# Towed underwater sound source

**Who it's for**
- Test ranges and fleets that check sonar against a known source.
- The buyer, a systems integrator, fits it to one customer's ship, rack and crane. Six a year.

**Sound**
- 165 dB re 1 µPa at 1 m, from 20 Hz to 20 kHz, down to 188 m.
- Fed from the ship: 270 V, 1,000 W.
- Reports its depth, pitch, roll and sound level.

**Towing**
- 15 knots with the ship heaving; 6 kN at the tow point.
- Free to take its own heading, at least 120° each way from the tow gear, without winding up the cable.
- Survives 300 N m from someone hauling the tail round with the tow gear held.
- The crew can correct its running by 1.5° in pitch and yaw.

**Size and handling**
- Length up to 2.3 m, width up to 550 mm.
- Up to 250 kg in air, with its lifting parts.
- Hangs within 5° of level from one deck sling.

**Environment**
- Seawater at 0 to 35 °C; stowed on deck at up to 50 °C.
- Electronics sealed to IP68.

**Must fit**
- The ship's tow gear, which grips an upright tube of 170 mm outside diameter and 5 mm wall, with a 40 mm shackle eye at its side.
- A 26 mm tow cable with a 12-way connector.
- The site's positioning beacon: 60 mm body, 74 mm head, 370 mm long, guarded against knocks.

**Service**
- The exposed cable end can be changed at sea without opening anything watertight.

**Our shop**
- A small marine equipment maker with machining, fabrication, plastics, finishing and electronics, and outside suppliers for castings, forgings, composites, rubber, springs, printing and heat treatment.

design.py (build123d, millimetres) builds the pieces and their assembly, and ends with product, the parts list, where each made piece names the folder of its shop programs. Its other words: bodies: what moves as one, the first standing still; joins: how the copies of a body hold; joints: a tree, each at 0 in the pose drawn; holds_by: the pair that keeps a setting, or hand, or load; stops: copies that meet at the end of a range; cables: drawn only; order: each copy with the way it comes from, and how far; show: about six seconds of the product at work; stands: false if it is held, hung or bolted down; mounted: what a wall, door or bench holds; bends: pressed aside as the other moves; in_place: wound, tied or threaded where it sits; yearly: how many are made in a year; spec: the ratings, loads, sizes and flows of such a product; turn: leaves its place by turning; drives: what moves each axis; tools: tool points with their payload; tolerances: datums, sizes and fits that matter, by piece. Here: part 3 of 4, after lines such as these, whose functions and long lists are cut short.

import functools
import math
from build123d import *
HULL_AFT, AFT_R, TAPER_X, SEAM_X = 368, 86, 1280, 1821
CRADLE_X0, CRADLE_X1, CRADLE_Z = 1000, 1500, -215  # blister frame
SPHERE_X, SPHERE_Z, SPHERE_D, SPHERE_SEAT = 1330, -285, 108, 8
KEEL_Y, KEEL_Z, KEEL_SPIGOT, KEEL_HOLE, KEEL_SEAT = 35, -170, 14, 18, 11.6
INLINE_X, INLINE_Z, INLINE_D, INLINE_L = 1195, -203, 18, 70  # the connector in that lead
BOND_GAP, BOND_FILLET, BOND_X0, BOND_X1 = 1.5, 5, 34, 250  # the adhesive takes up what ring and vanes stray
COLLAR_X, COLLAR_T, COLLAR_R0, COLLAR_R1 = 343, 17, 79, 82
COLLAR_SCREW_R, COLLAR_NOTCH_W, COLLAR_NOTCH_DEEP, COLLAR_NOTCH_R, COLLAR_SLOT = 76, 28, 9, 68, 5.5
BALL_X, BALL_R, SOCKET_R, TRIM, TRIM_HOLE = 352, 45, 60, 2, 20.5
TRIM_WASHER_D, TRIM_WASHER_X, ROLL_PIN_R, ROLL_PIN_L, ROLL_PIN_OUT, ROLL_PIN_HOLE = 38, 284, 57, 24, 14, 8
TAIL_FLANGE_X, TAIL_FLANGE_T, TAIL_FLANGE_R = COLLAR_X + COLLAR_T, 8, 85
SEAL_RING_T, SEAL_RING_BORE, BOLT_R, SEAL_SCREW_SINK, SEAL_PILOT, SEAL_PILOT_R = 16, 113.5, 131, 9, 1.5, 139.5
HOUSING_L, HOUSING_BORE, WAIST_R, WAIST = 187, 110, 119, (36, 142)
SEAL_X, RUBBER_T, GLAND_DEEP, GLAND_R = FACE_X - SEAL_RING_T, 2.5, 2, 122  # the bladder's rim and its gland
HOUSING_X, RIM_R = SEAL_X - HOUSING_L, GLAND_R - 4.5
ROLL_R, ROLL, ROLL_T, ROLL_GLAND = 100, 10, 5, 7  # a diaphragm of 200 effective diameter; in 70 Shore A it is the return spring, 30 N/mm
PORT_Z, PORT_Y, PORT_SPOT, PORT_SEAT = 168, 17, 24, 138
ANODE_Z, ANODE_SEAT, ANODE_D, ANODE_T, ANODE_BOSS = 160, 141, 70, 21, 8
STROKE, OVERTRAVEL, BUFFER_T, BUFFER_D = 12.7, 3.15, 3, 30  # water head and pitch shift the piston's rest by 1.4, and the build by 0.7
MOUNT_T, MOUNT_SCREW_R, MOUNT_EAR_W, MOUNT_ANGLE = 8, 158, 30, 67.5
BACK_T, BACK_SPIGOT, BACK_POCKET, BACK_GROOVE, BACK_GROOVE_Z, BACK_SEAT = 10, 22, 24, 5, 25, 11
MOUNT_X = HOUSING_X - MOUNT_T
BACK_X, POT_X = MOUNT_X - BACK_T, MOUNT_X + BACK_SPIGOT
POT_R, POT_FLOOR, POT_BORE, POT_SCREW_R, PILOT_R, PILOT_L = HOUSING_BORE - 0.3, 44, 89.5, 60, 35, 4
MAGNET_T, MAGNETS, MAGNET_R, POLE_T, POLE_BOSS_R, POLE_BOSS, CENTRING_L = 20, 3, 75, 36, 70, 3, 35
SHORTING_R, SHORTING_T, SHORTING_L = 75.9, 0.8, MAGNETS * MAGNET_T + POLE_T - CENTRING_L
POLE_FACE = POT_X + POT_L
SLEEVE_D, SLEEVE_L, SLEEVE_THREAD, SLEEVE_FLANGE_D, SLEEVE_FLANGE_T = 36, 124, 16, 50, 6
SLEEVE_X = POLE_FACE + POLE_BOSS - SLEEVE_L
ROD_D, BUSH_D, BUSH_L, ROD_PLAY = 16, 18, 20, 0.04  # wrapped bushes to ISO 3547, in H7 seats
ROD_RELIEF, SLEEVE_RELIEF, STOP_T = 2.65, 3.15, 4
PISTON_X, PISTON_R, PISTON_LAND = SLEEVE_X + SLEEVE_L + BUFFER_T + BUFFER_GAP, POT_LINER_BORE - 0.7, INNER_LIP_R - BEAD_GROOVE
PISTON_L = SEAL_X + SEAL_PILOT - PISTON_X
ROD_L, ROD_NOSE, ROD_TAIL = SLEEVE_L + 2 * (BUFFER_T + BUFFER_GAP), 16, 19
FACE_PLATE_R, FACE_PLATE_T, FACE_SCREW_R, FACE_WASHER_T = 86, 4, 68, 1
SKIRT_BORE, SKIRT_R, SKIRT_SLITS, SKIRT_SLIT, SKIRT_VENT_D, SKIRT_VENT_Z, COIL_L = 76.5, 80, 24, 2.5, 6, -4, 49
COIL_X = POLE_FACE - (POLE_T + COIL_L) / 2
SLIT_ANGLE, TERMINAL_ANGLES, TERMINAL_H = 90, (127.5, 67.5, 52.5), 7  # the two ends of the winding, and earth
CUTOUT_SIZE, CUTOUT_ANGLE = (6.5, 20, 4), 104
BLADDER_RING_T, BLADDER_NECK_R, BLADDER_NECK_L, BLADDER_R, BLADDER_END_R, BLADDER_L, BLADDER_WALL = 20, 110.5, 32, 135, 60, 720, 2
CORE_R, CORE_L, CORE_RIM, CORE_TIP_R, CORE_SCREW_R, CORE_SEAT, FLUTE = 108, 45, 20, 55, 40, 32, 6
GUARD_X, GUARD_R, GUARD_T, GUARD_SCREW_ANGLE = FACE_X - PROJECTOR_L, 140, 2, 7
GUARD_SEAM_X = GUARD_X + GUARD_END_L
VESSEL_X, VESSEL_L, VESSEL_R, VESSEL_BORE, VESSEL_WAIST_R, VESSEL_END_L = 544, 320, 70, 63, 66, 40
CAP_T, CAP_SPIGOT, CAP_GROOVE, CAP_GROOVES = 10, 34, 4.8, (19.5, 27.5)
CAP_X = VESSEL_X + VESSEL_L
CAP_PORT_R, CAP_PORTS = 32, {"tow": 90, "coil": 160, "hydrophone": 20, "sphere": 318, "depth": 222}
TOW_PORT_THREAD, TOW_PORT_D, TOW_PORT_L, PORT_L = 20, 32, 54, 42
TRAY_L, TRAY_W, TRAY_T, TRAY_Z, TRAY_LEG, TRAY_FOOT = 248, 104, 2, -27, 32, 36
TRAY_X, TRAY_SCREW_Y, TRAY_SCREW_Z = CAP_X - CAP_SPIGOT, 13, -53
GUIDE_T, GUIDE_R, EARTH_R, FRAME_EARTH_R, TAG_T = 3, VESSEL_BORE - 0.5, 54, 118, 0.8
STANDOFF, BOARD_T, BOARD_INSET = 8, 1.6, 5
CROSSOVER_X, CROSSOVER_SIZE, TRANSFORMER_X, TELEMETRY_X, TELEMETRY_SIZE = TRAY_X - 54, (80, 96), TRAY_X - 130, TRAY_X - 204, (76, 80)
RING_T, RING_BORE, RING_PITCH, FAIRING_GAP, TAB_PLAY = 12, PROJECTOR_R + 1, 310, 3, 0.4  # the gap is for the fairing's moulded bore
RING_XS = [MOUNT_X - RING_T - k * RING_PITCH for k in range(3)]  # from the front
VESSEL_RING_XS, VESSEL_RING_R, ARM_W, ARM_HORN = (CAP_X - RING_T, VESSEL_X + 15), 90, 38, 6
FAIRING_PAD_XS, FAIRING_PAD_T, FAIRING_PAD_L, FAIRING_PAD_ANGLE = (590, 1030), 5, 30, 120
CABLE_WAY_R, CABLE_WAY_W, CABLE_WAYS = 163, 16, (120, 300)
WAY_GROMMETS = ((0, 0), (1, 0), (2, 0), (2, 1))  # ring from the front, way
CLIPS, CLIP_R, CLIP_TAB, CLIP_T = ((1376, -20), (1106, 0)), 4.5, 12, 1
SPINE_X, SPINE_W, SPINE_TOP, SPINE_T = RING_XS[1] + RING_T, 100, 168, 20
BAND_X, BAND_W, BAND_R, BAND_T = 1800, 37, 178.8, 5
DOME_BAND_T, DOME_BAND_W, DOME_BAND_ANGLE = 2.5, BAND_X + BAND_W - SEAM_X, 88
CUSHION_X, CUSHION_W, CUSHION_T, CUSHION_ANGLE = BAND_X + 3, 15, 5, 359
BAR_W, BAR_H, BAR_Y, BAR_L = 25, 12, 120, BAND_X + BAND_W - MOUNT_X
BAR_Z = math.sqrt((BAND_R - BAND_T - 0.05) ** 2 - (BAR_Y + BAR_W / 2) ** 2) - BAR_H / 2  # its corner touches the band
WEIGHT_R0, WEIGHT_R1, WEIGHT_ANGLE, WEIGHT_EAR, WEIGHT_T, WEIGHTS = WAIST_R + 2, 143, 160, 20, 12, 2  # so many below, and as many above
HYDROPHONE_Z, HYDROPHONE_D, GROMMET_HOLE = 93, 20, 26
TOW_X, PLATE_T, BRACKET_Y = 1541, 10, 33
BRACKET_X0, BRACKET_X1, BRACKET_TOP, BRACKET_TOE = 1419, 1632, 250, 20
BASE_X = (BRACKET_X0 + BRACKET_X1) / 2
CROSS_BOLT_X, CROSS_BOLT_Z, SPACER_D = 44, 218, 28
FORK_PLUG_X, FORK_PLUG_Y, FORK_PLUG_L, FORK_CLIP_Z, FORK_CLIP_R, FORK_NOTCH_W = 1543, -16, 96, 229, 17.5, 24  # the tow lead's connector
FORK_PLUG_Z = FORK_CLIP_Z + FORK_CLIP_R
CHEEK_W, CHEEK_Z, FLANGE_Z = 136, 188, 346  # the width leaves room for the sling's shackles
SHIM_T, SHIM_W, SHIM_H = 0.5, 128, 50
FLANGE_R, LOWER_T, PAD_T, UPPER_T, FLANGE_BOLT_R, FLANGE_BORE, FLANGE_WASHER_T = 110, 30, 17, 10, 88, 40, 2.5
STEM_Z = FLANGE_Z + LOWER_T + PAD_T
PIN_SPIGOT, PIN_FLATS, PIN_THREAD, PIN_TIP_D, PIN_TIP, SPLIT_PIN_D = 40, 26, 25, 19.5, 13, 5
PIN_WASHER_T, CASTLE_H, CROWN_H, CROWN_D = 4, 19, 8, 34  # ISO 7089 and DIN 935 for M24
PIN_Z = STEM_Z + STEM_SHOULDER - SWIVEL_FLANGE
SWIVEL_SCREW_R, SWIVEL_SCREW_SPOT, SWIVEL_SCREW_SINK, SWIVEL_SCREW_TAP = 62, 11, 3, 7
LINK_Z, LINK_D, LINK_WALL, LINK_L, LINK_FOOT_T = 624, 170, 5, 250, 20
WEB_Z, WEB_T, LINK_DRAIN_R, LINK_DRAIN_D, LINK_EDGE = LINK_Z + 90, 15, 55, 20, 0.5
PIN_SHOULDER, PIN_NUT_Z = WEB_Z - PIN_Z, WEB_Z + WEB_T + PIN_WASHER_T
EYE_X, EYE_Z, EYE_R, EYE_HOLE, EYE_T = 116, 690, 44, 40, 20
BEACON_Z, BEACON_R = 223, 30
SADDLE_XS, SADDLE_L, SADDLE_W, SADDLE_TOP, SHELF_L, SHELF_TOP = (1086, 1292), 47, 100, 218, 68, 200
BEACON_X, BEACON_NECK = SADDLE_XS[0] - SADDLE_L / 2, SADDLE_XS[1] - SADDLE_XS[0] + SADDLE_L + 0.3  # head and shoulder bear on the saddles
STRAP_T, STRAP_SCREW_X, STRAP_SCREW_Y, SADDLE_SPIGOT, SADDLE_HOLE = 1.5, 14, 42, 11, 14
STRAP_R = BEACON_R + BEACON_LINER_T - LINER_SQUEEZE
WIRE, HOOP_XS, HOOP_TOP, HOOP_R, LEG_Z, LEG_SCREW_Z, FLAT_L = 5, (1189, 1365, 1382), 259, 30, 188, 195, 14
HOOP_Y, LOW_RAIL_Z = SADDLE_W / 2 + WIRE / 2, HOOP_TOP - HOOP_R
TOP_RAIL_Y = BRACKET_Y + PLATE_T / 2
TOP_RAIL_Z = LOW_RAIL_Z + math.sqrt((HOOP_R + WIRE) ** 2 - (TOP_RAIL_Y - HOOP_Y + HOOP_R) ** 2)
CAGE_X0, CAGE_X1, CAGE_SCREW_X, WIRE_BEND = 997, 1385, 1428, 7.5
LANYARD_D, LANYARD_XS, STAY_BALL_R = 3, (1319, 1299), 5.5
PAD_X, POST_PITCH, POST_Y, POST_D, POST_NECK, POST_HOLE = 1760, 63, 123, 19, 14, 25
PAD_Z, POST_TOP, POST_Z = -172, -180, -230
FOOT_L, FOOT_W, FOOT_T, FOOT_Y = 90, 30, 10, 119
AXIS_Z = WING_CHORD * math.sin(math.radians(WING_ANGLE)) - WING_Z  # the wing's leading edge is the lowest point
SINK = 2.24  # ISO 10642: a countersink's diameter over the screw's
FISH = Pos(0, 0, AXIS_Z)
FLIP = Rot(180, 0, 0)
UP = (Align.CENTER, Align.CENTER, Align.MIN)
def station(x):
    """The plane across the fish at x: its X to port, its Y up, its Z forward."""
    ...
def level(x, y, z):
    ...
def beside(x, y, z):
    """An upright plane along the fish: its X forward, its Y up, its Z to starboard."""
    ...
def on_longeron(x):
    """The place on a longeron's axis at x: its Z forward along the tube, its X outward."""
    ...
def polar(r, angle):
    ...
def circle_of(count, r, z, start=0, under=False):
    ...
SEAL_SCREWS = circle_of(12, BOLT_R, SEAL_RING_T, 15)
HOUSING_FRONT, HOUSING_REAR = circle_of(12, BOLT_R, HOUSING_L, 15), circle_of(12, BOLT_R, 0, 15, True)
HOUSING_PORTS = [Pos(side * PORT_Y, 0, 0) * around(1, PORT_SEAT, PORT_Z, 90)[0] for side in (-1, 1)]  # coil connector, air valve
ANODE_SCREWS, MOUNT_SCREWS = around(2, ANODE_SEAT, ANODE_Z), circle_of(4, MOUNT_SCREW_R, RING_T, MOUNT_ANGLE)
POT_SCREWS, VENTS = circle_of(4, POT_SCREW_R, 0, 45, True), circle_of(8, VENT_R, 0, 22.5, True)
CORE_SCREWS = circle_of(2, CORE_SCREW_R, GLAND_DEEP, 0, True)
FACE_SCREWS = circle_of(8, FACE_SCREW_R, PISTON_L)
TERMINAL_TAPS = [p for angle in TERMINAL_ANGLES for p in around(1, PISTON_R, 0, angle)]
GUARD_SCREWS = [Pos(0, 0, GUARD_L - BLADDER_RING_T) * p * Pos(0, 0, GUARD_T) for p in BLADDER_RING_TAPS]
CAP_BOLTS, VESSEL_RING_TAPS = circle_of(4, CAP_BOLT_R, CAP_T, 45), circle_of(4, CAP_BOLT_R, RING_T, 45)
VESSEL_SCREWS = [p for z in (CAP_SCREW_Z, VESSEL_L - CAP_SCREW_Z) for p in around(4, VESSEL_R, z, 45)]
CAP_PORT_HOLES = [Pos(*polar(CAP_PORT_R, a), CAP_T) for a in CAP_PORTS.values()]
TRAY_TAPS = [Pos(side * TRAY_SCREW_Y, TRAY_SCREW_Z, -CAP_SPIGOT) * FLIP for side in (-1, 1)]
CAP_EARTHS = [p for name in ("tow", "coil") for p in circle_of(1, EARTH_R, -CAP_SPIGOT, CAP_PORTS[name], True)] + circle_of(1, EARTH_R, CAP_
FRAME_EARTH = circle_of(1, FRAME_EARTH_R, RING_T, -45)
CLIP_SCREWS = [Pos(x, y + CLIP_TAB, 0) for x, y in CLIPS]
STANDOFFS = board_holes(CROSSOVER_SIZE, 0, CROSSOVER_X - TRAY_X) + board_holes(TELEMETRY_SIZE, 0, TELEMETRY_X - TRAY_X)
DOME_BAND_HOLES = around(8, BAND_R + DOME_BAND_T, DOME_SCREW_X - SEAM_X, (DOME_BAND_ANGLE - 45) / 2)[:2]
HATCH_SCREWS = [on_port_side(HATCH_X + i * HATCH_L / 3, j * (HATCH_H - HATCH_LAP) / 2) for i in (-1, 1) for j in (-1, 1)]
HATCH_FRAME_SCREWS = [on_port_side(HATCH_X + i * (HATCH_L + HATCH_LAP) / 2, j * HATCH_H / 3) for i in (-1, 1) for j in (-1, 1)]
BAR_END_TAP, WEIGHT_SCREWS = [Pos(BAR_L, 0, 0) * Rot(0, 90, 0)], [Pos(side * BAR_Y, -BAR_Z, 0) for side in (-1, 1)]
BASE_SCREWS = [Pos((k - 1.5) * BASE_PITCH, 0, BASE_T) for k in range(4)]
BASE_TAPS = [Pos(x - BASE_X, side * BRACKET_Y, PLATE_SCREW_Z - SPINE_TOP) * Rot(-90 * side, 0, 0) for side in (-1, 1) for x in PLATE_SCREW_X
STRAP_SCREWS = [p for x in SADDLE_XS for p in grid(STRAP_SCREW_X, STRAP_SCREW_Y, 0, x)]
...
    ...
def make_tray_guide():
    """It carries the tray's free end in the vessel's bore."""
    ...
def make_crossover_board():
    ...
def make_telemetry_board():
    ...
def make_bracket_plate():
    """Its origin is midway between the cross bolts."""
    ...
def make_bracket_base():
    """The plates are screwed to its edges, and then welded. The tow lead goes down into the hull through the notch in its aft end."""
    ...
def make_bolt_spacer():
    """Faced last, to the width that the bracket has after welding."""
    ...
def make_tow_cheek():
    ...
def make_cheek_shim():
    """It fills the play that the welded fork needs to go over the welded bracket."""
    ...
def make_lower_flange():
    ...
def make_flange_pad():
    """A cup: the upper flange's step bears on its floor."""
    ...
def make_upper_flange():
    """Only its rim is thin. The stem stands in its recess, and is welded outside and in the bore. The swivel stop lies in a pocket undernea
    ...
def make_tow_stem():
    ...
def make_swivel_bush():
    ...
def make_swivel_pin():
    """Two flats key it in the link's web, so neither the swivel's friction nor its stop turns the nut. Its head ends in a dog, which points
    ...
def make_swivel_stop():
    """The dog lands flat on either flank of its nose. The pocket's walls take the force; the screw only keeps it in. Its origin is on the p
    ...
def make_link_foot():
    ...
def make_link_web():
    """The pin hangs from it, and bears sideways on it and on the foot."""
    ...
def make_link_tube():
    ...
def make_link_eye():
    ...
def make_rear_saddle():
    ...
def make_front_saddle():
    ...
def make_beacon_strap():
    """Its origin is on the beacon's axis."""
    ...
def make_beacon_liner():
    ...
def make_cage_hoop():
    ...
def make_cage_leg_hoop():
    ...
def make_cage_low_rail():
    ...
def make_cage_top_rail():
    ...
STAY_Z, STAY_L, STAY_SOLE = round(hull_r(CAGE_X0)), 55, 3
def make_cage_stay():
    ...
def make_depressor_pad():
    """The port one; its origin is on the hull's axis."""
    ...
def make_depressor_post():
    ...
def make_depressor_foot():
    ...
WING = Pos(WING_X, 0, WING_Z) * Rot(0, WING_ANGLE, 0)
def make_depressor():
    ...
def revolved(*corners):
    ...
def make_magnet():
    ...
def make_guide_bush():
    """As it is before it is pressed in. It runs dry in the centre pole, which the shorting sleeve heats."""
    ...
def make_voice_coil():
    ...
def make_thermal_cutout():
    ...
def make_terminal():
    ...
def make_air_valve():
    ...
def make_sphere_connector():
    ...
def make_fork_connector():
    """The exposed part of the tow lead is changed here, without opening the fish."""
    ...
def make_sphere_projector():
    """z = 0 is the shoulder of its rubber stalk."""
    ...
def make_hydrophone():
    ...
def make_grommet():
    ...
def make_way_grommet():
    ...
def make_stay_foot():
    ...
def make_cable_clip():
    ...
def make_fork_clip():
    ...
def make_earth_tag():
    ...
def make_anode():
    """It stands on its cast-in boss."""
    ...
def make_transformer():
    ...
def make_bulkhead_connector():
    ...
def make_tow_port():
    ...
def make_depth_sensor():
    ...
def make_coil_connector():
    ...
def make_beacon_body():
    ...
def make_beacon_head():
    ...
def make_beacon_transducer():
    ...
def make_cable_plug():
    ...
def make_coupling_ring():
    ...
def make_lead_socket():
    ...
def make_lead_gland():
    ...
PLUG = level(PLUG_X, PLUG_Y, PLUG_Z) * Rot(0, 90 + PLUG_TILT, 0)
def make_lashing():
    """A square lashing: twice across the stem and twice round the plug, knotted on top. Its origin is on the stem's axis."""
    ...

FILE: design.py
def make_beacon_lanyard():
    """It crosses the beacon's front strap, from a turn round the low rail to a turn round the far top rail. Its origin is on the hull's axis."""
    (x0, x1), turn, over = LANYARD_XS, (WIRE + LANYARD_D) / 2 - 0.2, STRAP_R + STRAP_T + LANYARD_D / 2
    low, top = Vector(x0, -HOOP_Y - WIRE, LOW_RAIL_Z), Vector(x1, TOP_RAIL_Y, TOP_RAIL_Z)
    crest = [Vector(x1 + (x0 - x1) * (angle - 70) / 140, *polar(over, angle)) + Vector(0, 0, BEACON_Z) for angle in (130, 110, 90)]
    with BuildPart() as cord:
        with BuildLine() as path:
            Spline(low + Vector(0, 0, turn), *crest, top - Vector(0, 0, turn))
        with BuildSketch(Plane(path.line @ 0, z_dir=path.line % 0)):
            Circle(LANYARD_D / 2 - 0.1)
        sweep()
        with Locations(low, top):
            Torus(turn, LANYARD_D / 2, rotation=(0, 90, 0))
    return cord.part


# Standard parts
def cap_screw(size, length):
    head, key = {3: (5.5, 2.5), 4: (7, 3), 5: (8.5, 4), 6: (10, 5), 8: (13, 6), 10: (16, 8), 12: (18, 10), 16: (24, 14)}[size]
    with BuildPart() as screw:
        turned((0, -length), (size / 2, -length, min(0.6, 0.12 * size)), (size / 2, 0), (head / 2, 0), (head / 2, size, size / 11), (0, size))
        key_socket(key, size, 0.55 * size)
    return screw.part


def sunk_screw(size, length):
    with BuildPart() as screw:
        turned((0, -length), (size / 2, -length, size / 10), (size / 2, (1 - SINK) * size / 2), (SINK * size / 2, 0), (0, 0))
        key_socket({5: 3, 8: 5}[size], 0, 0.44 * size)
    return screw.part


def button_screw(size, length):
    with BuildPart() as screw:
        turned((0, -length), (size / 2, -length, 0.12 * size), (size / 2, 0), (0.95 * size, 0), (0.95 * size, 0.08 * size), (0.86 * size, 0.22 * size), (0.38 * size, 0.55 * size), (0, 0.55 * size))
        key_socket({4: 2.5, 5: 3}[size], 0.55 * size, 0.33 * size)
    return screw.part


def tapping_screw(length=16):
    with BuildPart() as screw:
        turned((0, -length), (0.4, -length), (2.1, 3.4 - length), (2.1, 0), (4, 0), (4, 2), (2.6, 3.5), (0, 3.5))
        with Locations((0, 0, 3.5)):
            for angle in (0, 90):
                Box(4, 0.9, 3.6, rotation=(0, 0, angle), mode=Mode.SUBTRACT)
    return screw.part


ACROSS = {5: 8, 10: 16, 12: 18, 16: 24, 24: 36}


def hex_bolt(size, length):
    with BuildPart() as bolt:
        hexagon(ACROSS[size], 0, 0.625 * size)
        turned((0, -length), (size / 2, -length, 0.6), (size / 2, 0), (0, 0))
    return bolt.part


def nut(size, height, collar=0):
    with BuildPart() as body:
        hexagon(ACROSS[size], 0, height)
        if collar:
            turned((0, height), (0.47 * ACROSS[size], height), (0.4 * ACROSS[size], height + collar), (0, height + collar))
        Hole(size / 2)
    return body.part


def dome_nut():
    with BuildPart() as body:
        hexagon(ACROSS[5], 0, 4)
        turned((0, 4), (3.8, 4), (3.8, 6.2), (0, 6.2))
        with Locations((0, 0, 6.2)):
            Sphere(3.8, arc_size1=0, align=UP)
        Hole(2.5, 6)
    return body.part


def castle_nut():
    with BuildPart() as body:
        hexagon(ACROSS[24], 0, CASTLE_H)
        turned((0, CASTLE_H), (CROWN_D / 2, CASTLE_H), (CROWN_D / 2, CASTLE_H + CROWN_H, 1), (0, CASTLE_H + CROWN_H))
        with Locations((0, 0, CASTLE_H)):
            for angle in (0, 60, 120):
                Box(SPLIT_PIN_D + 0.5, 2 * CROWN_D, CROWN_H, rotation=(0, 0, angle), align=UP, mode=Mode.SUBTRACT)
        Hole(12)
    return body.part


def split_pin():
    """Along Z, about the middle of the nut's crown, with its legs spread."""
    r, half = 0.46 * SPLIT_PIN_D, CROWN_D / 2 + 0.5
    with BuildPart() as pin:
        Cylinder(r, 2 * half + 2)
        with Locations((0, 0, half + 3.5)):
            Torus(3.3, r / 2, rotation=(90, 0, 0))
        with Locations(*[Pos(0, 0, 1 - half) * Rot(0, side * 140, 0) for side in (-1, 1)]):
            Cylinder(r / 2, 11, align=UP)
    return pin.part


def washer(bore, outside, thickness):
    return revolved((bore / 2, 0), (outside / 2, 0), (outside / 2, thickness), (bore / 2, thickness))


def o_ring(bore, cord):
    with BuildPart() as ring:
        Torus((bore + cord) / 2, cord / 2)
    return ring.part


if __name__ == "__main__":
    longeron, shell, fairing_pad, nose_bar, bond, terminal_post = make_longeron(), make_frame_shell(), make_fairing_pad(), make_nose_bar(), make_vane_bond(), make_terminal()
    weight, anode, magnet, bush, buffer, connector = make_trim_weight(), make_anode(), make_magnet(), make_guide_bush(), make_buffer(), make_bulkhead_connector()
    plate, cheek, spacer, strap, hoop, leg_hoop = make_bracket_plate(), make_tow_cheek(), make_bolt_spacer(), make_beacon_strap(), make_cage_hoop(), make_cage_leg_hoop()
    pad, post, foot, shim, beacon_liner = make_depressor_pad(), make_depressor_post(), make_depressor_foot(), make_cheek_shim(), make_beacon_liner()
    grommet, clip, tag, dome_band, dome_bond = make_way_grommet(), make_cable_clip(), make_earth_tag(), make_dome_band(), make_dome_bond()
    cap_screw, sunk_screw, button_screw, tapping_screw, hex_bolt, nut, dome_nut, washer, o_ring = map(
        functools.cache, (cap_screw, sunk_screw, button_screw, tapping_screw, hex_bolt, nut, dome_nut, washer, o_ring))
    standoff, roll_pin = revolved((1.5, 0), (2.1, 0), (2.1, STANDOFF), (1.5, STANDOFF)), revolved((0, 0), (3, 0, 0.6), (3, ROLL_PIN_L, 0.6), (0, ROLL_PIN_L))
    front_cap, rear_cap, tray, housing = station(CAP_X), station(VESSEL_X) * FLIP, level(TRAY_X, 0, TRAY_Z), station(HOUSING_X)
    beacon, cheek_y, rod_x = station(BEACON_X) * Pos(0, BEACON_Z, 0), BRACKET_Y + 2 * PLATE_T + SHIM_T, PISTON_X - ROD_L
    cross_bolts = [beside(TOW_X + side * CROSS_BOLT_X, 0, CROSS_BOLT_Z) for side in (-1, 1)]
    earths = [front_cap * CAP_EARTHS[0], front_cap * CAP_EARTHS[1], front_cap * CAP_EARTHS[2] * Rot(0, 0, 90), station(VESSEL_RING_XS[0]) * FRAME_EARTH[0]]
    corners = [FISH * Rot(45 + 90 * k, 0, 0) for k in range(4)]
    quarters = [station(SEAM_X) * Rot(0, 0, 90 * k - (DOME_BAND_ANGLE - 45) / 2) for k in range(4)]
    both_sides = (Rot(0, 0, 180), Rot(0, 0, 0))

    assembly = Compound(children=[
        FISH * make_hull_fairing(),  # Hull fairing-1
        *[FISH * p * washer(6.4, 18, 1.6) for p in FAIRING_SCREWS],  # Fairing washer
        *[FISH * p * Pos(0, 0, 1.6) * cap_screw(6, 16) for p in FAIRING_SCREWS],  # Fairing screw
        FISH * make_hatch_frame(),  # Hatch frame-1
        *[FISH * p * tapping_screw() for p in HATCH_FRAME_SCREWS],  # Hatch frame screw
        FISH * make_hatch_cover(),  # Hatch cover-1
        *[FISH * p * tapping_screw() for p in HATCH_SCREWS],  # Hatch screw
        station(SEAM_X) * Rot(0, 0, 45) * make_nose_dome(),  # Nose dome-1
        *[quarter * dome_band for quarter in quarters],  # Dome band
        *[quarter * dome_bond for quarter in quarters],  # Dome bond
        *[quarter * p * cap_screw(5, 8) for quarter in quarters for p in DOME_BAND_HOLES],  # Dome screw
        FISH * make_blister(),  # Blister-1
        FISH * make_blister_frame(),  # Blister frame-1
        *[FISH * p * tapping_screw() for p in blister_screws()],  # Blister screw
        *[FISH * p * Pos(0, 0, CRADLE_Z + KEEL_SEAT) * FLIP * washer(6.4, 18, 1.6) for p in KEEL_SCREWS],  # Keel washer
        *[FISH * p * Pos(0, 0, CRADLE_Z + KEEL_SEAT - 1.6) * FLIP * cap_screw(6, 45) for p in KEEL_SCREWS],  # Keel screw
        level(SPHERE_X, 0, CRADLE_Z) * make_sphere_projector(),  # Sphere projector-1
        level(SPHERE_X, 0, CRADLE_Z + SPHERE_SEAT) * nut(16, 14.8),  # Sphere nut-1
        station(INLINE_X) * Pos(0, INLINE_Z, 0) * make_sphere_connector(),  # Sphere connector-1

        station(0) * make_tail_ring(),  # Tail ring-1
        station(BALL_X) * Rot(0, 0, 45) * make_tail_hub(),  # Tail hub-1
        *[station(BOND_X0) * Rot(0, 0, 90 * k) * bond for k in range(4)],  # Vane bond
        station(BALL_X) * Rot(0, 0, 45) * make_trim_socket(),  # Trim socket-1
        *[station(BALL_X) * Rot(0, 0, 45) * p * tapping_screw() for p in SOCKET_SCREWS],  # Socket screw
        station(COLLAR_X) * make_tail_collar(),  # Tail collar-1
        station(COLLAR_X - ROLL_PIN_OUT) * Pos(0, ROLL_PIN_R, 0) * roll_pin,  # Roll pin-1
        station(TRIM_WASHER_X) * make_trim_washer(),  # Trim washer-1
        station(TRIM_WASHER_X) * FLIP * cap_screw(16, 50),  # Trim bolt-1
        station(TAIL_FLANGE_X) * make_tail_flange(),  # Tail flange-1
        *[station(TAIL_FLANGE_X) * p * sunk_screw(8, 20) for p in TAIL_SCREWS],  # Tail screw
        *[station(COLLAR_X) * p * cap_screw(5, 20) for p in COLLAR_SCREWS],  # Collar screw
        *[station(HULL_AFT) * p * dome_nut() for p in circle_of(8, COLLAR_SCREW_R, 0)],  # Collar nut

        *[corner * longeron for corner in corners],  # Longeron
        station(RING_XS[0]) * make_projector_ring(),  # Projector ring-1
        station(RING_XS[1]) * make_middle_ring(),  # Middle ring-1
        station(RING_XS[2]) * make_frame_ring(),  # Frame ring-1
        *[station(x + RING_T) * shell for x in RING_XS[1:]],  # Frame shell
        station(VESSEL_RING_XS[0]) * make_front_vessel_ring(),  # Front vessel ring-1
        station(VESSEL_RING_XS[1]) * make_rear_vessel_ring(),  # Rear vessel ring-1
        station(HULL_AFT) * make_tail_bulkhead(),  # Tail bulkhead-1
        level(0, 0, SPINE_TOP) * make_spine(),  # Spine-1
        level(0, 0, SPINE_TOP) * make_saddle_plate(),  # Saddle plate-1
        *[level(MOUNT_X, j * BAR_Y, k * BAR_Z) * Rot(90 - 90 * j, 0, 0) * nose_bar for k in (-1, 1) for j in (-1, 1)],  # Nose bar
        *[station(RING_XS[ring]) * Pos(*polar(CABLE_WAY_R, CABLE_WAYS[way]), 0) * grommet for ring, way in WAY_GROMMETS],  # Way grommet
        *[level(x, y, SPINE_TOP) * clip for x, y in CLIPS],  # Cable clip
        *[level(0, 0, SPINE_TOP + CLIP_T) * p * button_screw(4, 8) for p in CLIP_SCREWS],  # Clip screw
        station(BAND_X) * make_nose_band(),  # Nose band-1
        station(CUSHION_X) * make_band_cushion(),  # Band cushion-1
        *[corner * on_longeron(x) * Rot(0, 0, -FAIRING_PAD_ANGLE / 2) * fairing_pad for x in FAIRING_PAD_XS for corner in corners],  # Fairing pad
        station(VESSEL_RING_XS[1]) * Pos(0, HYDROPHONE_Z, 0) * make_grommet(),  # Hydrophone grommet-1
        station(VESSEL_RING_XS[1]) * Pos(0, HYDROPHONE_Z, 0) * make_hydrophone(),  # Hydrophone-1
        *[station(MOUNT_X + BAR_L + k * WEIGHT_T) * turn * weight for turn in reversed(both_sides) for k in range(WEIGHTS)],  # Trim weight
        *[station(MOUNT_X + BAR_L + WEIGHTS * WEIGHT_T) * turn * p * cap_screw(6, 35) for turn in reversed(both_sides) for p in WEIGHT_SCREWS],  # Weight screw

        housing * make_projector_housing(),  # Projector housing-1
        housing * HOUSING_PORTS[0] * make_coil_connector(),  # Coil connector-1
        housing * HOUSING_PORTS[1] * make_air_valve(),  # Air valve-1
        *[housing * p * anode for p in ANODE_SCREWS],  # Anode
        *[housing * p * Pos(0, 0, ANODE_BOSS) * cap_screw(8, 20) for p in ANODE_SCREWS],  # Anode screw
        station(MOUNT_X) * make_projector_mount(),  # Projector mount-1
        *[station(RING_XS[0] + MOUNT_T) * p * cap_screw(10, 20) for p in MOUNT_SCREWS],  # Mount screw
        station(SEAL_X) * make_seal_ring(),  # Seal ring-1
        *[station(SEAL_X - SEAL_SCREW_SINK) * p * cap_screw(8, 25) for p in SEAL_SCREWS],  # Seal screw
        station(SEAL_X - ROLL_GLAND) * make_roll_seal(),  # Roll seal-1
        station(PISTON_X) * make_piston(),  # Piston-1
        station(PISTON_X + PISTON_L) * make_face_plate(),  # Face plate-1
        *[station(PISTON_X + FACE_PLATE_T) * p * washer(5.7, 10, FACE_WASHER_T) for p in FACE_SCREWS],  # Face seal
        *[station(PISTON_X + FACE_PLATE_T + FACE_WASHER_T) * p * button_screw(5, 20) for p in FACE_SCREWS],  # Face screw
        station(COIL_X) * make_voice_coil(),  # Voice coil-1
        station(COIL_X) * Rot(0, 0, CUTOUT_ANGLE) * Pos(SKIRT_R + CUTOUT_SIZE[0] / 2 + 0.1, 0, 0) * make_thermal_cutout(),  # Thermal cutout-1
        *[station(PISTON_X) * p * terminal_post for p in TERMINAL_TAPS[:2]],  # Coil terminal
        station(PISTON_X) * TERMINAL_TAPS[2] * terminal_post,  # Earth terminal-1
        station(rod_x) * make_guide_rod(),  # Guide rod-1
        station(rod_x) * FLIP * make_stop_plate(),  # Stop plate-1
        station(rod_x - STOP_T) * FLIP * nut(10, 8.4, 3),  # Stop nut-1
        station(SLEEVE_X) * make_guide_sleeve(),  # Guide sleeve-1
        *[station(x) * bush for x in (SLEEVE_X + SLEEVE_L - BUSH_L, SLEEVE_X)],  # Guide bush
        *[station(x) * buffer for x in (SLEEVE_X + SLEEVE_L, SLEEVE_X - BUFFER_T)],  # Buffer
        station(POT_X) * make_magnet_pot(),  # Magnet pot-1
        *[station(POT_X + POT_FLOOR + k * MAGNET_T) * magnet for k in range(MAGNETS)],  # Magnet
        station(POLE_FACE - POLE_T) * make_pole_plate(),  # Pole plate-1
        station(POT_X + POT_FLOOR) * make_centring_ring(),  # Centring ring-1
        station(POLE_FACE - SHORTING_L) * make_shorting_sleeve(),  # Shorting sleeve-1
        station(POLE_FACE - SHORTING_L) * make_pot_liner(),  # Pot liner-1
        station(BACK_X) * make_motor_bulkhead(),  # Motor bulkhead-1
        station(BACK_X + BACK_GROOVE_Z) * o_ring(213, 4),  # Bulkhead O-ring-1
        *[station(BACK_X + GLAND_DEEP + BACK_SEAT) * p * cap_screw(10, 35) for p in POT_SCREWS],  # Pot screw
        station(BACK_X + GLAND_DEEP) * make_bladder_core(),  # Bladder core-1
        *[station(BACK_X - CORE_SEAT) * p * cap_screw(5, 40) for p in CORE_SCREWS],  # Core screw
        station(BACK_X + GLAND_DEEP) * make_bladder(),  # Bladder-1
        station(BACK_X - BLADDER_RING_T) * make_bladder_ring(),  # Bladder ring-1
        *[station(BACK_X - BLADDER_RING_T) * p * cap_screw(8, 55) for p in HOUSING_REAR],  # Bulkhead screw
        station(GUARD_SEAM_X) * make_bladder_guard(),  # Bladder guard-1
        station(GUARD_X) * make_guard_end(),  # Guard end-1
        *[station(GUARD_SEAM_X) * p * button_screw(5, 10) for p in GUARD_SCREWS],  # Guard screw

        station(VESSEL_X) * make_vessel_tube(),  # Vessel tube-1
        front_cap * make_front_cap(),  # Front cap-1
        rear_cap * make_rear_cap(),  # Rear cap-1
        *[cap * Pos(0, 0, -z) * o_ring(122, 3.5) for cap in (front_cap, rear_cap) for z in CAP_GROOVES],  # Cap O-ring
        *[station(VESSEL_X) * p * sunk_screw(5, 12) for p in VESSEL_SCREWS],  # Cap screw
        *[front_cap * p * cap_screw(6, 20) for p in CAP_BOLTS],  # Vessel screw
        front_cap * CAP_PORT_HOLES[0] * make_tow_port(),  # Tow port-1
        front_cap * CAP_PORT_HOLES[1] * connector,  # Coil port-1
        front_cap * CAP_PORT_HOLES[2] * connector,  # Hydrophone port-1
        front_cap * CAP_PORT_HOLES[3] * connector,  # Sphere port-1
        front_cap * CAP_PORT_HOLES[4] * make_depth_sensor(),  # Depth sensor-1
        *[p * tag for p in earths],  # Earth tag

        *[p * Pos(0, 0, TAG_T) * cap_screw(5, 8) for p in earths],  # Earth screw
        tray * make_board_tray(),  # Board tray-1
        station(TRAY_X - TRAY_L) * make_tray_guide(),  # Tray guide-1
        *[station(CAP_X - TRAY_T) * p * cap_screw(4, 10) for p in TRAY_TAPS],  # Tray screw
        *[tray * p * standoff for p in STANDOFFS],  # Standoff
        level(CROSSOVER_X, 0, TRAY_Z + STANDOFF) * make_crossover_board(),  # Crossover board-1
        level(TELEMETRY_X, 0, TRAY_Z + STANDOFF) * make_telemetry_board(),  # Telemetry board-1
        *[tray * p * Pos(0, 0, STANDOFF + BOARD_T) * cap_screw(3, 6) for p in STANDOFFS],  # Board screw
        level(TRANSFORMER_X, 0, TRAY_Z + TRAY_T) * make_transformer(),  # Transformer-1
        level(TRANSFORMER_X, 0, TRAY_Z + TRAY_T + 30) * cap_screw(5, 40),  # Transformer screw-1
        level(TRANSFORMER_X, 0, TRAY_Z) * FLIP * nut(5, 4.7, 1.5),  # Transformer nut-1

        level(BASE_X, 0, SPINE_TOP) * make_bracket_base(),  # Bracket base-1
        *[beside(TOW_X, y, CROSS_BOLT_Z) * plate for y in (-BRACKET_Y, BRACKET_Y + PLATE_T)],  # Bracket plate
        *[level(BASE_X, 0, SPINE_TOP) * p * Pos(0, 0, PLATE_T) * button_screw(5, 20) for p in BASE_TAPS],  # Plate screw
        *[level(BASE_X, 0, SPINE_TOP) * p * cap_screw(12, 30) for p in BASE_SCREWS],  # Bracket screw
        *[p * Pos(0, 0, -BRACKET_Y) * spacer for p in cross_bolts],  # Bolt spacer
        station(FORK_PLUG_X - FORK_PLUG_L / 2) * Pos(FORK_PLUG_Y, FORK_PLUG_Z, 0) * make_fork_connector(),  # Fork connector-1
        level(FORK_PLUG_X, FORK_PLUG_Y, FORK_CLIP_Z) * Rot(0, 0, 180) * make_fork_clip(),  # Fork clip-1
        level(FORK_PLUG_X, -TOP_RAIL_Y, FORK_CLIP_Z + CLIP_T) * button_screw(4, 8),  # Fork clip screw-1
        *[beside(TOW_X, y, CROSS_BOLT_Z) * cheek for y in (PLATE_T - cheek_y, cheek_y)],  # Tow cheek
        *[beside(TOW_X, y, CROSS_BOLT_Z) * shim for y in (-BRACKET_Y - PLATE_T, cheek_y - PLATE_T)],  # Cheek shim
        *[p * Pos(0, 0, z) * washer(17, 30, 3) for z in (cheek_y, -cheek_y - 3) for p in cross_bolts],  # Cross washer
        *[p * Pos(0, 0, cheek_y + 3) * hex_bolt(16, 140) for p in cross_bolts],  # Cross bolt
        *[p * Pos(0, 0, -cheek_y - 3) * FLIP * nut(16, 14.8, 4.8) for p in cross_bolts],  # Cross nut
        level(TOW_X, 0, FLANGE_Z) * make_lower_flange(),  # Lower flange-1
        level(TOW_X, 0, FLANGE_Z + LOWER_T) * make_flange_pad(),  # Flange pad-1
        level(TOW_X, 0, STEM_Z) * make_upper_flange(),  # Upper flange-1
        *[level(TOW_X, 0, STEM_Z + UPPER_T - LOWER_T) * p * washer(13, 24, FLANGE_WASHER_T) for p in FLANGE_BOLTS],  # Flange washer
        *[level(TOW_X, 0, STEM_Z + UPPER_T - LOWER_T + FLANGE_WASHER_T) * p * hex_bolt(12, 70) for p in FLANGE_BOLTS],  # Flange bolt
        level(TOW_X, 0, STEM_Z) * make_tow_stem(),  # Tow stem-1
        level(TOW_X, 0, PIN_Z) * make_swivel_bush(),  # Swivel bush-1
        level(TOW_X, 0, PIN_Z) * make_swivel_pin(),  # Swivel pin-1
        level(TOW_X, 0, STEM_Z) * SWIVEL_STOP * make_swivel_stop(),  # Swivel stop-1
        level(TOW_X, 0, STEM_Z + SWIVEL_SCREW_SINK) * SWIVEL_STOP * SWIVEL_SCREW[0] * button_screw(5, 10),  # Swivel stop screw-1
        level(TOW_X, 0, LINK_Z) * make_link_foot(),  # Link foot-1
        level(TOW_X, 0, LINK_Z + LINK_FOOT_T) * make_link_tube(),  # Link tube-1
        beside(TOW_X + EYE_X, 0, EYE_Z) * make_link_eye(),  # Link eye-1
        level(TOW_X, 0, WEB_Z) * make_link_web(),  # Link web-1
        level(TOW_X, 0, WEB_Z + WEB_T) * washer(25, 44, PIN_WASHER_T),  # Pin washer-1
        level(TOW_X, 0, PIN_NUT_Z) * Rot(0, 0, 90) * castle_nut(),  # Pin nut-1
        station(TOW_X) * Pos(0, PIN_NUT_Z + CASTLE_H + CROWN_H / 2, 0) * split_pin(),  # Split pin-1
        PLUG * make_cable_plug(),  # Cable plug-1
        PLUG * make_coupling_ring(),  # Coupling ring-1
        PLUG * make_lead_socket(),  # Lead socket-1
        PLUG * make_lead_gland(),  # Lead gland-1
        level(TOW_X, 0, 0) * make_lashing(),  # Lashing-1

        level(SADDLE_XS[0], 0, 0) * make_rear_saddle(),  # Rear saddle-1
        level(SADDLE_XS[1], 0, 0) * make_front_saddle(),  # Front saddle-1
        beacon * make_beacon_body(),  # Beacon body-1
        beacon * make_beacon_head(),  # Beacon head-1
        beacon * make_beacon_transducer(),  # Beacon transducer-1
        *[station(x - SADDLE_L / 2) * Pos(0, BEACON_Z, 0) * beacon_liner for x in SADDLE_XS],  # Beacon liner
        *[level(x, 0, BEACON_Z) * strap for x in SADDLE_XS],  # Beacon strap
        *[FISH * p * Pos(0, 0, SADDLE_TOP + STRAP_T) * cap_screw(5, 60) for p in STRAP_SCREWS],  # Strap screw
        *[level(x, 0, 0) * leg_hoop for x in SADDLE_XS],  # Cage leg hoop
        *[level(x, 0, 0) * hoop for x in HOOP_XS],  # Cage hoop
        level(0, 0, LOW_RAIL_Z) * make_cage_low_rail(),  # Cage low rail-1
        FISH * make_cage_top_rail(),  # Cage top rail-1
        level(CAGE_X0 - WIRE, 0, STAY_Z + STAY_SOLE) * make_cage_stay(),  # Cage stay-1
        level(CAGE_X0 - WIRE, 0, STAY_Z) * make_stay_foot(),  # Stay foot-1
        *[level(x, j * (SADDLE_W / 2 + 0.4 * WIRE), LEG_SCREW_Z) * Rot(-90 * j, 0, 0) * tapping_screw() for j in (-1, 1) for x in SADDLE_XS],  # Leg screw
        *[level(CAGE_SCREW_X, j * TOP_RAIL_Y, BRACKET_TOP + 0.4 * WIRE) * button_screw(4, 10) for j in (-1, 1)],  # Rail screw
        FISH * make_beacon_lanyard(),  # Beacon lanyard-1

        *[level(PAD_X, 0, 0) * turn * pad for turn in both_sides],  # Depressor pad
        *[FISH * p * Pos(0, 0, POST_Z) * post for p in POSTS],  # Depressor post
        *[level(PAD_X, 0, POST_Z - FOOT_T) * turn * Pos(0, FOOT_Y, 0) * foot for turn in both_sides],  # Depressor foot
        FISH * WING * make_depressor(),  # Depressor-1
        *[FISH * p * Pos(0, 0, POST_Z - FOOT_T) * FLIP * cap_screw(8, 140) for p in POSTS],  # Depressor screw
    ])

STEEL, BRONZE, ALLOY = "stainless steel 316", "phosphor bronze", "aluminium 6061-T6"
RED, WHITE, BLASTED = "#d40d10 plastic", "#f6f6f8 plastic", "stainless steel"
MADE = {  # copies, material, finish
    "Hull fairing": (1, "HDPE", RED), "Nose dome": (1, "ASA", "#d8d8cc plastic"), "Blister": (1, "ASA", RED), "Blister frame": (1, "PA12", "black plastic"),
    "Hatch cover": (1, "PA12", RED), "Hatch frame": (1, "PA12", "black plastic"),
    "Tail ring": (1, "ASA", WHITE), "Tail hub": (1, "PA12", WHITE), "Tail collar": (1, STEEL, BLASTED), "Trim socket": (1, STEEL, BLASTED),
    "Trim washer": (1, STEEL, BLASTED), "Tail flange": (1, STEEL, "#d40d10 paint"),
    "Longeron": (4, STEEL, BLASTED), "Projector ring": (1, STEEL, BLASTED), "Middle ring": (1, STEEL, BLASTED), "Frame ring": (1, STEEL, BLASTED), "Frame shell": (2, STEEL, BLASTED),
    "Front vessel ring": (1, STEEL, BLASTED), "Rear vessel ring": (1, STEEL, BLASTED), "Tail bulkhead": (1, STEEL, BLASTED), "Spine": (1, STEEL, BLASTED), "Saddle plate": (1, STEEL, BLASTED),
    "Nose bar": (4, STEEL, BLASTED), "Nose band": (1, STEEL, BLASTED), "Dome band": (4, STEEL, BLASTED), "Band cushion": (1, "foam", "black rubber"),
    "Fairing pad": (4 * len(FAIRING_PAD_XS), "rubber EPDM", "black rubber"), "Trim weight": (2 * WEIGHTS, STEEL, BLASTED),
    "Projector housing": (1, BRONZE, "bronze"), "Projector mount": (1, STEEL, BLASTED), "Seal ring": (1, BRONZE, "bronze"), "Roll seal": (1, "rubber CR", "black rubber"),
    "Piston": (1, ALLOY, "aluminium"), "Face plate": (1, BRONZE, "bronze"), "Centring ring": (1, ALLOY, "aluminium"), "Shorting sleeve": (1, "copper", "copper"),
    "Pot liner": (1, "copper", "copper"), "Guide rod": (1, STEEL, BLASTED),
    "Guide sleeve": (1, BRONZE, "bronze"), "Buffer": (2, "rubber EPDM", "black rubber"), "Stop plate": (1, STEEL, BLASTED),
    "Magnet pot": (1, "mild steel S235", "zinc steel"), "Pole plate": (1, "mild steel S235", "zinc steel"), "Motor bulkhead": (1, BRONZE, "bronze"),
    "Bladder": (1, "rubber NBR", "black rubber"), "Bladder core": (1, "PA12", "white plastic"), "Bladder ring": (1, BRONZE, "bronze"), "Bladder guard": (1, STEEL, BLASTED), "Guard end": (1, STEEL, BLASTED),
    "Vessel tube": (1, STEEL, BLASTED), "Front cap": (1, STEEL, BLASTED), "Rear cap": (1, STEEL, BLASTED), "Board tray": (1, "aluminium 5052-H32", "aluminium"),
    "Tray guide": (1, "ABS", "black plastic"),
    "Crossover board": (1, "FR4", "green"), "Telemetry board": (1, "FR4", "green"),
    "Bracket base": (1, STEEL, BLASTED), "Bracket plate": (2, STEEL, BLASTED), "Bolt spacer": (2, STEEL, BLASTED), "Tow cheek": (2, STEEL, BLASTED), "Cheek shim": (2, STEEL, BLASTED),
    "Lower flange": (1, STEEL, BLASTED),
    "Flange pad": (1, "acetal (POM)", "black plastic"), "Upper flange": (1, STEEL, BLASTED), "Tow stem": (1, STEEL, BLASTED), "Swivel bush": (1, BRONZE, "bronze"),
    "Swivel pin": (1, "stainless steel 2507", BLASTED), "Link web": (1, STEEL, BLASTED), "Link foot": (1, STEEL, BLASTED), "Link tube": (1, STEEL, BLASTED), "Link eye": (1, STEEL, BLASTED),
    "Rear saddle": (1, "PA12", "black plastic"), "Front saddle": (1, "PA12", "black plastic"), "Beacon strap": (2, STEEL, BLASTED), "Beacon liner": (2, "rubber EPDM", "black rubber"),
    "Cage leg hoop": (2, STEEL, BLASTED), "Cage hoop": (len(HOOP_XS), STEEL, BLASTED), "Cage low rail": (1, STEEL, BLASTED), "Cage top rail": (1, STEEL, BLASTED), "Cage stay": (1, STEEL, BLASTED),
    "Depressor pad": (2, "PA12", RED), "Depressor post": (4, STEEL, BLASTED), "Depressor foot": (2, STEEL, BLASTED), "Depressor": (1, STEEL, BLASTED),
    "Swivel stop": (1, STEEL, BLASTED),
}
FASTENERS = {  # all in A4 stainless. Threads in metal take thread-locker, as do guide rod and sleeve, unless they have a lock nut or carry an earth
    "Fairing washer": (2, "ISO7093 large washer 6.4 x 18 x 1.6"), "Fairing screw": (2, "ISO4762 M6x16"), "Hatch frame screw": (4, "TAPPING 4.2x16"), "Hatch screw": (4, "TAPPING 4.2x16"),
    "Dome screw": (8, "ISO4762 M5x8"), "Blister screw": (12, "TAPPING 4.2x16"), "Keel washer": (4, "ISO7093 large washer 6.4 x 18 x 1.6"), "Keel screw": (4, "ISO4762 M6x45"), "Sphere nut": (1, "ISO4032 M16"),
    "Roll pin": (1, "ISO2338 6x24"), "Trim bolt": (1, "ISO4762 M16x50"), "Socket screw": (12, "TAPPING 4.2x16"), "Tail screw": (4, "ISO10642 M8x20"), "Collar screw": (8, "ISO4762 M5x20"), "Collar nut": (8, "DIN1587 M5"),
    "Mount screw": (4, "ISO4762 M10x20"), "Vessel screw": (4, "ISO4762 M6x20"), "Anode screw": (2, "ISO4762 M8x20"), "Weight screw": (4, "ISO4762 M6x35"),
    "Seal screw": (12, "ISO4762 M8x25"), "Face screw": (8, "ISO7380 M5x20"), "Core screw": (2, "ISO4762 M5x40"), "Stop nut": (1, "ISO7040 M10"), "Pot screw": (4, "ISO4762 M10x35"),
    "Bulkhead screw": (12, "ISO4762 M8x55"), "Guard screw": (12, "ISO7380 M5x10"), "Cap screw": (8, "ISO10642 M5x12"), "Tray screw": (2, "ISO4762 M4x10"),
    "Standoff": (8, "STANDOFF M3x8"), "Board screw": (8, "ISO4762 M3x6"), "Transformer screw": (1, "ISO4762 M5x40"), "Transformer nut": (1, "ISO7040 M5"),
    "Earth screw": (4, "ISO4762 M5x8"), "Clip screw": (len(CLIPS), "ISO7380 M4x8"), "Fork clip screw": (1, "ISO7380 M4x8"), "Plate screw": (8, "ISO7380 M5x20"),
    "Bracket screw": (4, "ISO4762 M12x30"), "Cross washer": (4, "ISO7089 M16"), "Cross bolt": (2, "ISO4017 M16x140"), "Cross nut": (2, "ISO7040 M16"),
    "Flange washer": (4, "ISO7089 M12"), "Flange bolt": (4, "ISO4017 M12x70"), "Pin washer": (1, "ISO7089 M24"), "Strap screw": (8, "ISO4762 M5x60"), "Leg screw": (4, "TAPPING 4.2x16"), "Rail screw": (2, "ISO7380 M4x10"),
    "Depressor screw": (4, "ISO4762 M8x140"), "Swivel stop screw": (1, "ISO7380 M5x10"),
}


def thread(male, d, pitch, z0, z1):
    return {"male": male, "d": d, "pitch": pitch, "from": [0, 0, z0], "to": [0, 0, z1]}


def unit(name, material, finish, grams, *threads):
    return {"bought": name, "material": material, "finish": finish, "grams": grams, **({"threads": list(threads)} if threads else {})}


BEACON = "acoustic positioning beacon 60 x 370, self-powered, charged from 24 V, 500 m"
TOW_CONNECTOR = "underwater in-line connector pair, 12 ways, 600 V 10 A"


def vessel_port(ways, stud=12, grams=70):
    """No plug fits another's socket."""
    return unit(f"wet-mate bulkhead connector with its keyed plug and face seal, {ways} ways, 600 V 10 A, M{stud} x 1.5", STEEL, "black rubber", grams, thread(True, stud, 1.5, 0, -20))


UNITS = {
    "Magnet": (MAGNETS, unit("NdFeB ring magnet 150 x 37 x 20, N42SH, nickel plated", "NdFeB", "nickel", 2490)),
    "Guide bush": (2, unit("wrapped dry bush ISO 3547 16 x 18 x 20, bronze lined with PTFE, to 280 C", BRONZE, "bronze", 9)),
    "Voice coil": (1, unit("voice coil winding on polyimide, 546 turns of 1.1 x 0.5 class 240 flat copper wire, 9.3 ohm cold and 14.8 hot, 270 V 1000 W", "copper", "copper", 1380)),  # the wire is bought and wound here
    "Thermal cutout": (1, unit("self-resetting bimetal thermal cut-out, insulated, opens at 200 C, 277 V 10 A", "PPS-GF40", "black plastic", 2)),
    "Coil terminal": (2, unit("PTFE stand-off solder terminal, M3 stud, 1000 V 10 A", "PTFE", "white plastic", 1, thread(True, 3, 0.5, 0, -6))),
    "Earth terminal": (1, unit("tinned brass solder terminal, M3 stud", "brass C360", "tin", 1, thread(True, 3, 0.5, 0, -6))),
    "Face seal": (8, unit("bonded seal washer M5, 5.7 x 10 x 1, stainless with a nitrile lip", STEEL, BLASTED, 0.4)),
    "Air valve": (1, unit("stainless self-closing filling nipple with face seal and sealing cap, keyed to its own filling hose alone and open both ways while that is on, M12 x 1.5", STEEL, BLASTED, 45, thread(True, 12, 1.5, 0, -29))),
    "Pin nut": (1, unit("castle nut DIN 935 M24, A4", STEEL, BLASTED, 125, thread(False, 24, 3, 0, CASTLE_H + CROWN_H))),
    "Split pin": (1, unit("split pin ISO 1234 5 x 45, A4", STEEL, BLASTED, 7) | {"set": True}),
    "Vane bond": (4, unit("gap-filling structural adhesive, methacrylate resin", "resin", WHITE, 9)),
    "Dome bond": (4, unit("gap-filling structural adhesive, toughened methacrylate resin", "resin", WHITE, 5)),
    "Fork connector": (1, unit("rubber wet-mate in-line connector pair with a branch for the beacon, 12 ways, 600 V 10 A", "rubber CR", "black rubber", 130)),
    "Fork clip": (1, unit("stainless P-clip 32", STEEL, BLASTED, 14)),
    "Sphere connector": (1, unit("rubber wet-mate in-line connector pair, 2 ways, 600 V 10 A", "rubber CR", "black rubber", 35)),
    "Sphere projector": (1, unit("potted piezoceramic sphere transducer 108, on a rubber stalk with M16 stud, 600 V", "rubber", "black rubber", 1200, thread(True, 16, 2, 24, 0))),
    "Hydrophone": (1, unit("potted piezoceramic hydrophone 20 x 76", "rubber", "black rubber", 60)),
    "Hydrophone grommet": (1, unit("EPDM grommet 20 x 26 for 12 mm plate", "rubber EPDM", "black rubber", 6)),
    "Way grommet": (len(WAY_GROMMETS), unit("split EPDM grommet 7 x 16 for 12 mm plate", "rubber EPDM", "black rubber", 4)),
    "Cable clip": (len(CLIPS), unit("rubber-lined stainless P-clip for 6.5 mm cable", STEEL, BLASTED, 4)),
    "Earth tag": (4, unit("crimp ring terminal M5, 1.5 mm2", "copper", "tin", 1)),
    "Stay foot": (1, unit("EPDM ball cap for 5 mm rod", "rubber EPDM", "#e4e2dc rubber", 1)),
    "Anode": (2, unit("zinc disc anode 70 x 18", "zinc", "zinc", 440)),
    "Transformer": (1, unit("potted toroidal matching transformer 1:2, 270 V to 540 V, 200 W, 1.7 to 20 kHz", "PBT-GF30 V0", "black plastic", 380)),
    "Tow port": (1, vessel_port(12, TOW_PORT_THREAD, 190)), "Coil port": (1, vessel_port(3)), "Hydrophone port": (1, vessel_port(4)), "Sphere port": (1, vessel_port(2)),
    "Coil connector": (1, unit("right-angle wet-mate bulkhead connector with its keyed plug and face seal, 3 ways, the earth also on its shell, 600 V 10 A, M12 x 1.5", STEEL, "black rubber", 80, thread(True, 12, 1.5, 0, -29))),
    "Depth sensor": (1, unit("pressure sensor 25 bar with face seal, 5 V, M12 x 1.5", STEEL, BLASTED, 50, thread(True, 12, 1.5, 0, -24))),
    "Beacon body": (1, unit(BEACON, STEEL, "#8d96a6 paint", 1900)),
    "Beacon head": (1, unit(BEACON, "PVC", "#5d6274 plastic", 250)),
    "Beacon transducer": (1, unit(BEACON, "rubber", "black rubber", 100)),
    "Cable plug": (1, unit(TOW_CONNECTOR, STEEL, BLASTED, 1100)),
    "Coupling ring": (1, unit(TOW_CONNECTOR, "acetal (POM)", "#8f9194 plastic", 160)),
    "Lead socket": (1, unit(TOW_CONNECTOR, BRONZE, "brass", 700)),
    "Lead gland": (1, unit(TOW_CONNECTOR, STEEL, "chrome", 250)),
    "Lashing": (1, unit("braided polyester cord 5 mm", "fabric", "#d2c85a fabric", 15)),
    "Beacon lanyard": (1, unit("braided polyester cord 3 mm", "fabric", "#f06a28 fabric", 2)),
    "Bulkhead O-ring": (1, {"bought": "ORING 213x4", "material": "rubber NBR"}),
    "Cap O-ring": (4, {"bought": "ORING 122x3.5", "material": "rubber NBR"}),
}
PIECES = {name: {"folder": name.lower().replace(" ", "_"), "material": material, "finish": finish} for name, (_, material, finish) in MADE.items()}
PIECES |= {name: {"bought": size, "material": STEEL, "finish": BLASTED} for name, (_, size) in FASTENERS.items()}
PIECES |= {name: piece for name, (_, piece) in UNITS.items()}
PIECES["Guide rod"]["threads"] = [thread(True, 10, 1.5, -ROD_TAIL, -3), thread(True, 10, 1.5, ROD_L + ROD_NOSE, ROD_L + 3)]
PIECES["Piston"]["threads"] = [thread(False, 10, 1.5, 0, PISTON_L)]
PIECES["Guide sleeve"]["threads"] = [thread(True, 30, 1.5, 0, SLEEVE_THREAD - 2)]
PIECES["Magnet pot"]["threads"] = [thread(False, 30, 1.5, SLEEVE_X - POT_X, SLEEVE_X - POT_X + SLEEVE_THREAD)]
COUNTS = {name: row[0] for name, row in (MADE | FASTENERS | UNITS).items()}


def every(*names):
    return [f"{name}-{k + 1}" for name in names for k in range(COUNTS[name])]


def joined(kind, these, those):
    return [[a, b, kind] for a in these for b in those]


def paired(kind, one, other):
    return [[a, b, kind] for a, b in zip(every(one), every(other))]


def put(what, way=None, travel=60):
    """what: a piece's name for all its copies, or one copy, or a group."""
    copies = every(what) if what in COUNTS else [what]
    return {"put": copies, "from": list(way), "travel": travel} if way else {"put": copies}


def one_by_one(name, ways, travel=40):
    return [put(copy, way, travel) for copy, way in zip(every(name), ways)]


def outward(places, frame=station(0)):
    return [[round(v, 4) for v in Plane(frame * p).z_dir] for p in places]


def cable(d, finish, points, start, end, bodies=()):
    """A cable through points measured from the hull's axis, leaving along start and arriving along end."""
    spots = [Vector(p) + Vector(0, 0, AXIS_Z) for p in points]
    ways = [Vector(start), *((b - a).normalized() + (c - b).normalized() for a, b, c in zip(spots, spots[1:], spots[2:])), Vector(end)]
    on = ["fish"] * (len(spots) - len(bodies)) + list(bodies)
    return {"d": d, "finish": finish, "through": [[body, [round(v, 1) for v in p], [round(v, 3) for v in w.normalized()]] for body, p, w in zip(on, spots, ways)]}


def on_plug(s):
    return tuple((FISH.inverse() * PLUG * Pos(0, 0, s)).position)


def port(name, z):
    """A point on the axis of a connector in the vessel's front cap."""
    return (CAP_X + CAP_T + z, *polar(CAP_PORT_R, CAP_PORTS[name]))


def elbow(name, heading, plug=PORT_L, radius=27):
    """A quarter circle that brings a lead from the side into its plug."""
    return [Vector(port(name, plug + along)) + Vector(0, *polar(radius - across, heading)) for across, along in (polar(radius, a) for a in (90, 60, 30, 0))]


def in_motor(*stops):
    """Points given by x, radius and angle."""
    return [(x, *polar(r, angle)) for x, r, angle in stops]


def braid(finish, angle, lane, r):
    """A slack braid from the connector in the housing round to a terminal on the piston. It stays ahead of the pot over the whole stroke."""
    x, way = PORT_X + lane, math.copysign(1, angle - CONNECTOR_ANGLE)
    points = in_motor((x, HOUSING_BORE, CONNECTOR_ANGLE), (x, r, CONNECTOR_ANGLE + 7 * way), (x, r, (CONNECTOR_ANGLE + angle) / 2), (TERMINAL_X, 101, angle - 7 * way), (TERMINAL_X, TERMINAL_R, angle))
    return cable(2, finish, points, (0, *polar(-1, CONNECTOR_ANGLE - 40 * way)), (0, *polar(-1, angle - 40 * way)), ["piston"])


def coil_wire(finish, start, end, *stops):
    return cable(1.2, finish, in_motor(*stops), start, end, ["piston"] * len(stops))


def tangent(angle, way=1):
    return (0, *polar(way, angle + 90))


def sphere_lead():
    """Up out of the sphere's stalk, over, and down to the connector under the fairing."""
    top, bend = CRADLE_Z + 24, 20
    over = [(SPHERE_X - bend + x, 0, top + z) for x, z in (polar(bend, a) for a in (0, 40, 80, 120))]
    return [*over, (INLINE_X + INLINE_L + 14, 0, INLINE_Z + 5), (INLINE_X + INLINE_L, 0, INLINE_Z)]


def down_the_fork(y):
    """From the connector down between the rear cross bolt and the sling hole, and aft again over the bracket's base."""
    x, bend, low = FORK_PLUG_X - FORK_PLUG_L / 2, 22, 195
    turns = [(x + dx, FORK_PLUG_Z - bend + dz) for dx, dz in (polar(bend, a) for a in (90, 120, 150, 180))]
    turns += [(x - 2 * bend + dx, low + bend + dz) for dx, dz in (polar(bend, a) for a in (0, -22, -44, -66))]
    return [(px, FORK_PLUG_Y + (y - FORK_PLUG_Y) * k / (len(turns) - 1), pz) for k, (px, pz) in enumerate(turns)]


def terminal(x, place):
    return (x + place[0], place[1], TRAY_Z + STANDOFF + BOARD_T + 5)


FORE, AFT, ABOVE, BELOW, PORT, STARBOARD = (1, 0, 0), (-1, 0, 0), (0, 0, 1), (0, 0, -1), (0, 1, 0), (0, -1, 0)
ALONG_PLUG = tuple(Plane(PLUG).z_dir)
SLEEVED = [(1886, 52, 360), (1876, 38, 326), (1814, 20, 282), (1730, 0, 248)]
BEACON_BAND = [(1409, -27, 200), (1420, -27, 196)]
COIL_WAY, SPHERE_WAY = (polar(CABLE_WAY_R, a) for a in CABLE_WAYS)
PORT_X, CONNECTOR_ANGLE = HOUSING_X + PORT_Z, math.degrees(math.acos(-PORT_Y / HOUSING_BORE))
TERMINAL_X, VENT_X, TERMINAL_R, LEAD_R = PISTON_X, PISTON_X + SKIRT_VENT_Z, PISTON_R + TERMINAL_H, (SKIRT_BORE + SKIRT_R) / 2
LINK = every("Link foot", "Link web", "Link tube", "Link eye", "Swivel pin", "Pin washer", "Pin nut", "Split pin")
PISTON = every("Piston", "Face plate", "Face seal", "Face screw", "Voice coil", "Thermal cutout", "Coil terminal", "Earth terminal", "Guide rod", "Stop plate", "Stop nut")
TAIL = every("Tail ring", "Tail hub", "Vane bond", "Trim socket", "Socket screw")
RINGS = every("Projector ring", "Middle ring", "Frame ring", "Front vessel ring", "Rear vessel ring", "Tail bulkhead")
HOOPS = every("Cage leg hoop", "Cage hoop")
RADIAL = [(0, *polar(1, 45 + 90 * k)) for k in range(4)]

product = {
    "name": "Towed underwater sound source",
    "yearly": 6,
    "pieces": PIECES,
    "bodies": {"link": LINK, "fish": [c for c in every(*COUNTS) if c not in LINK + PISTON + TAIL], "piston": PISTON, "tail": TAIL},
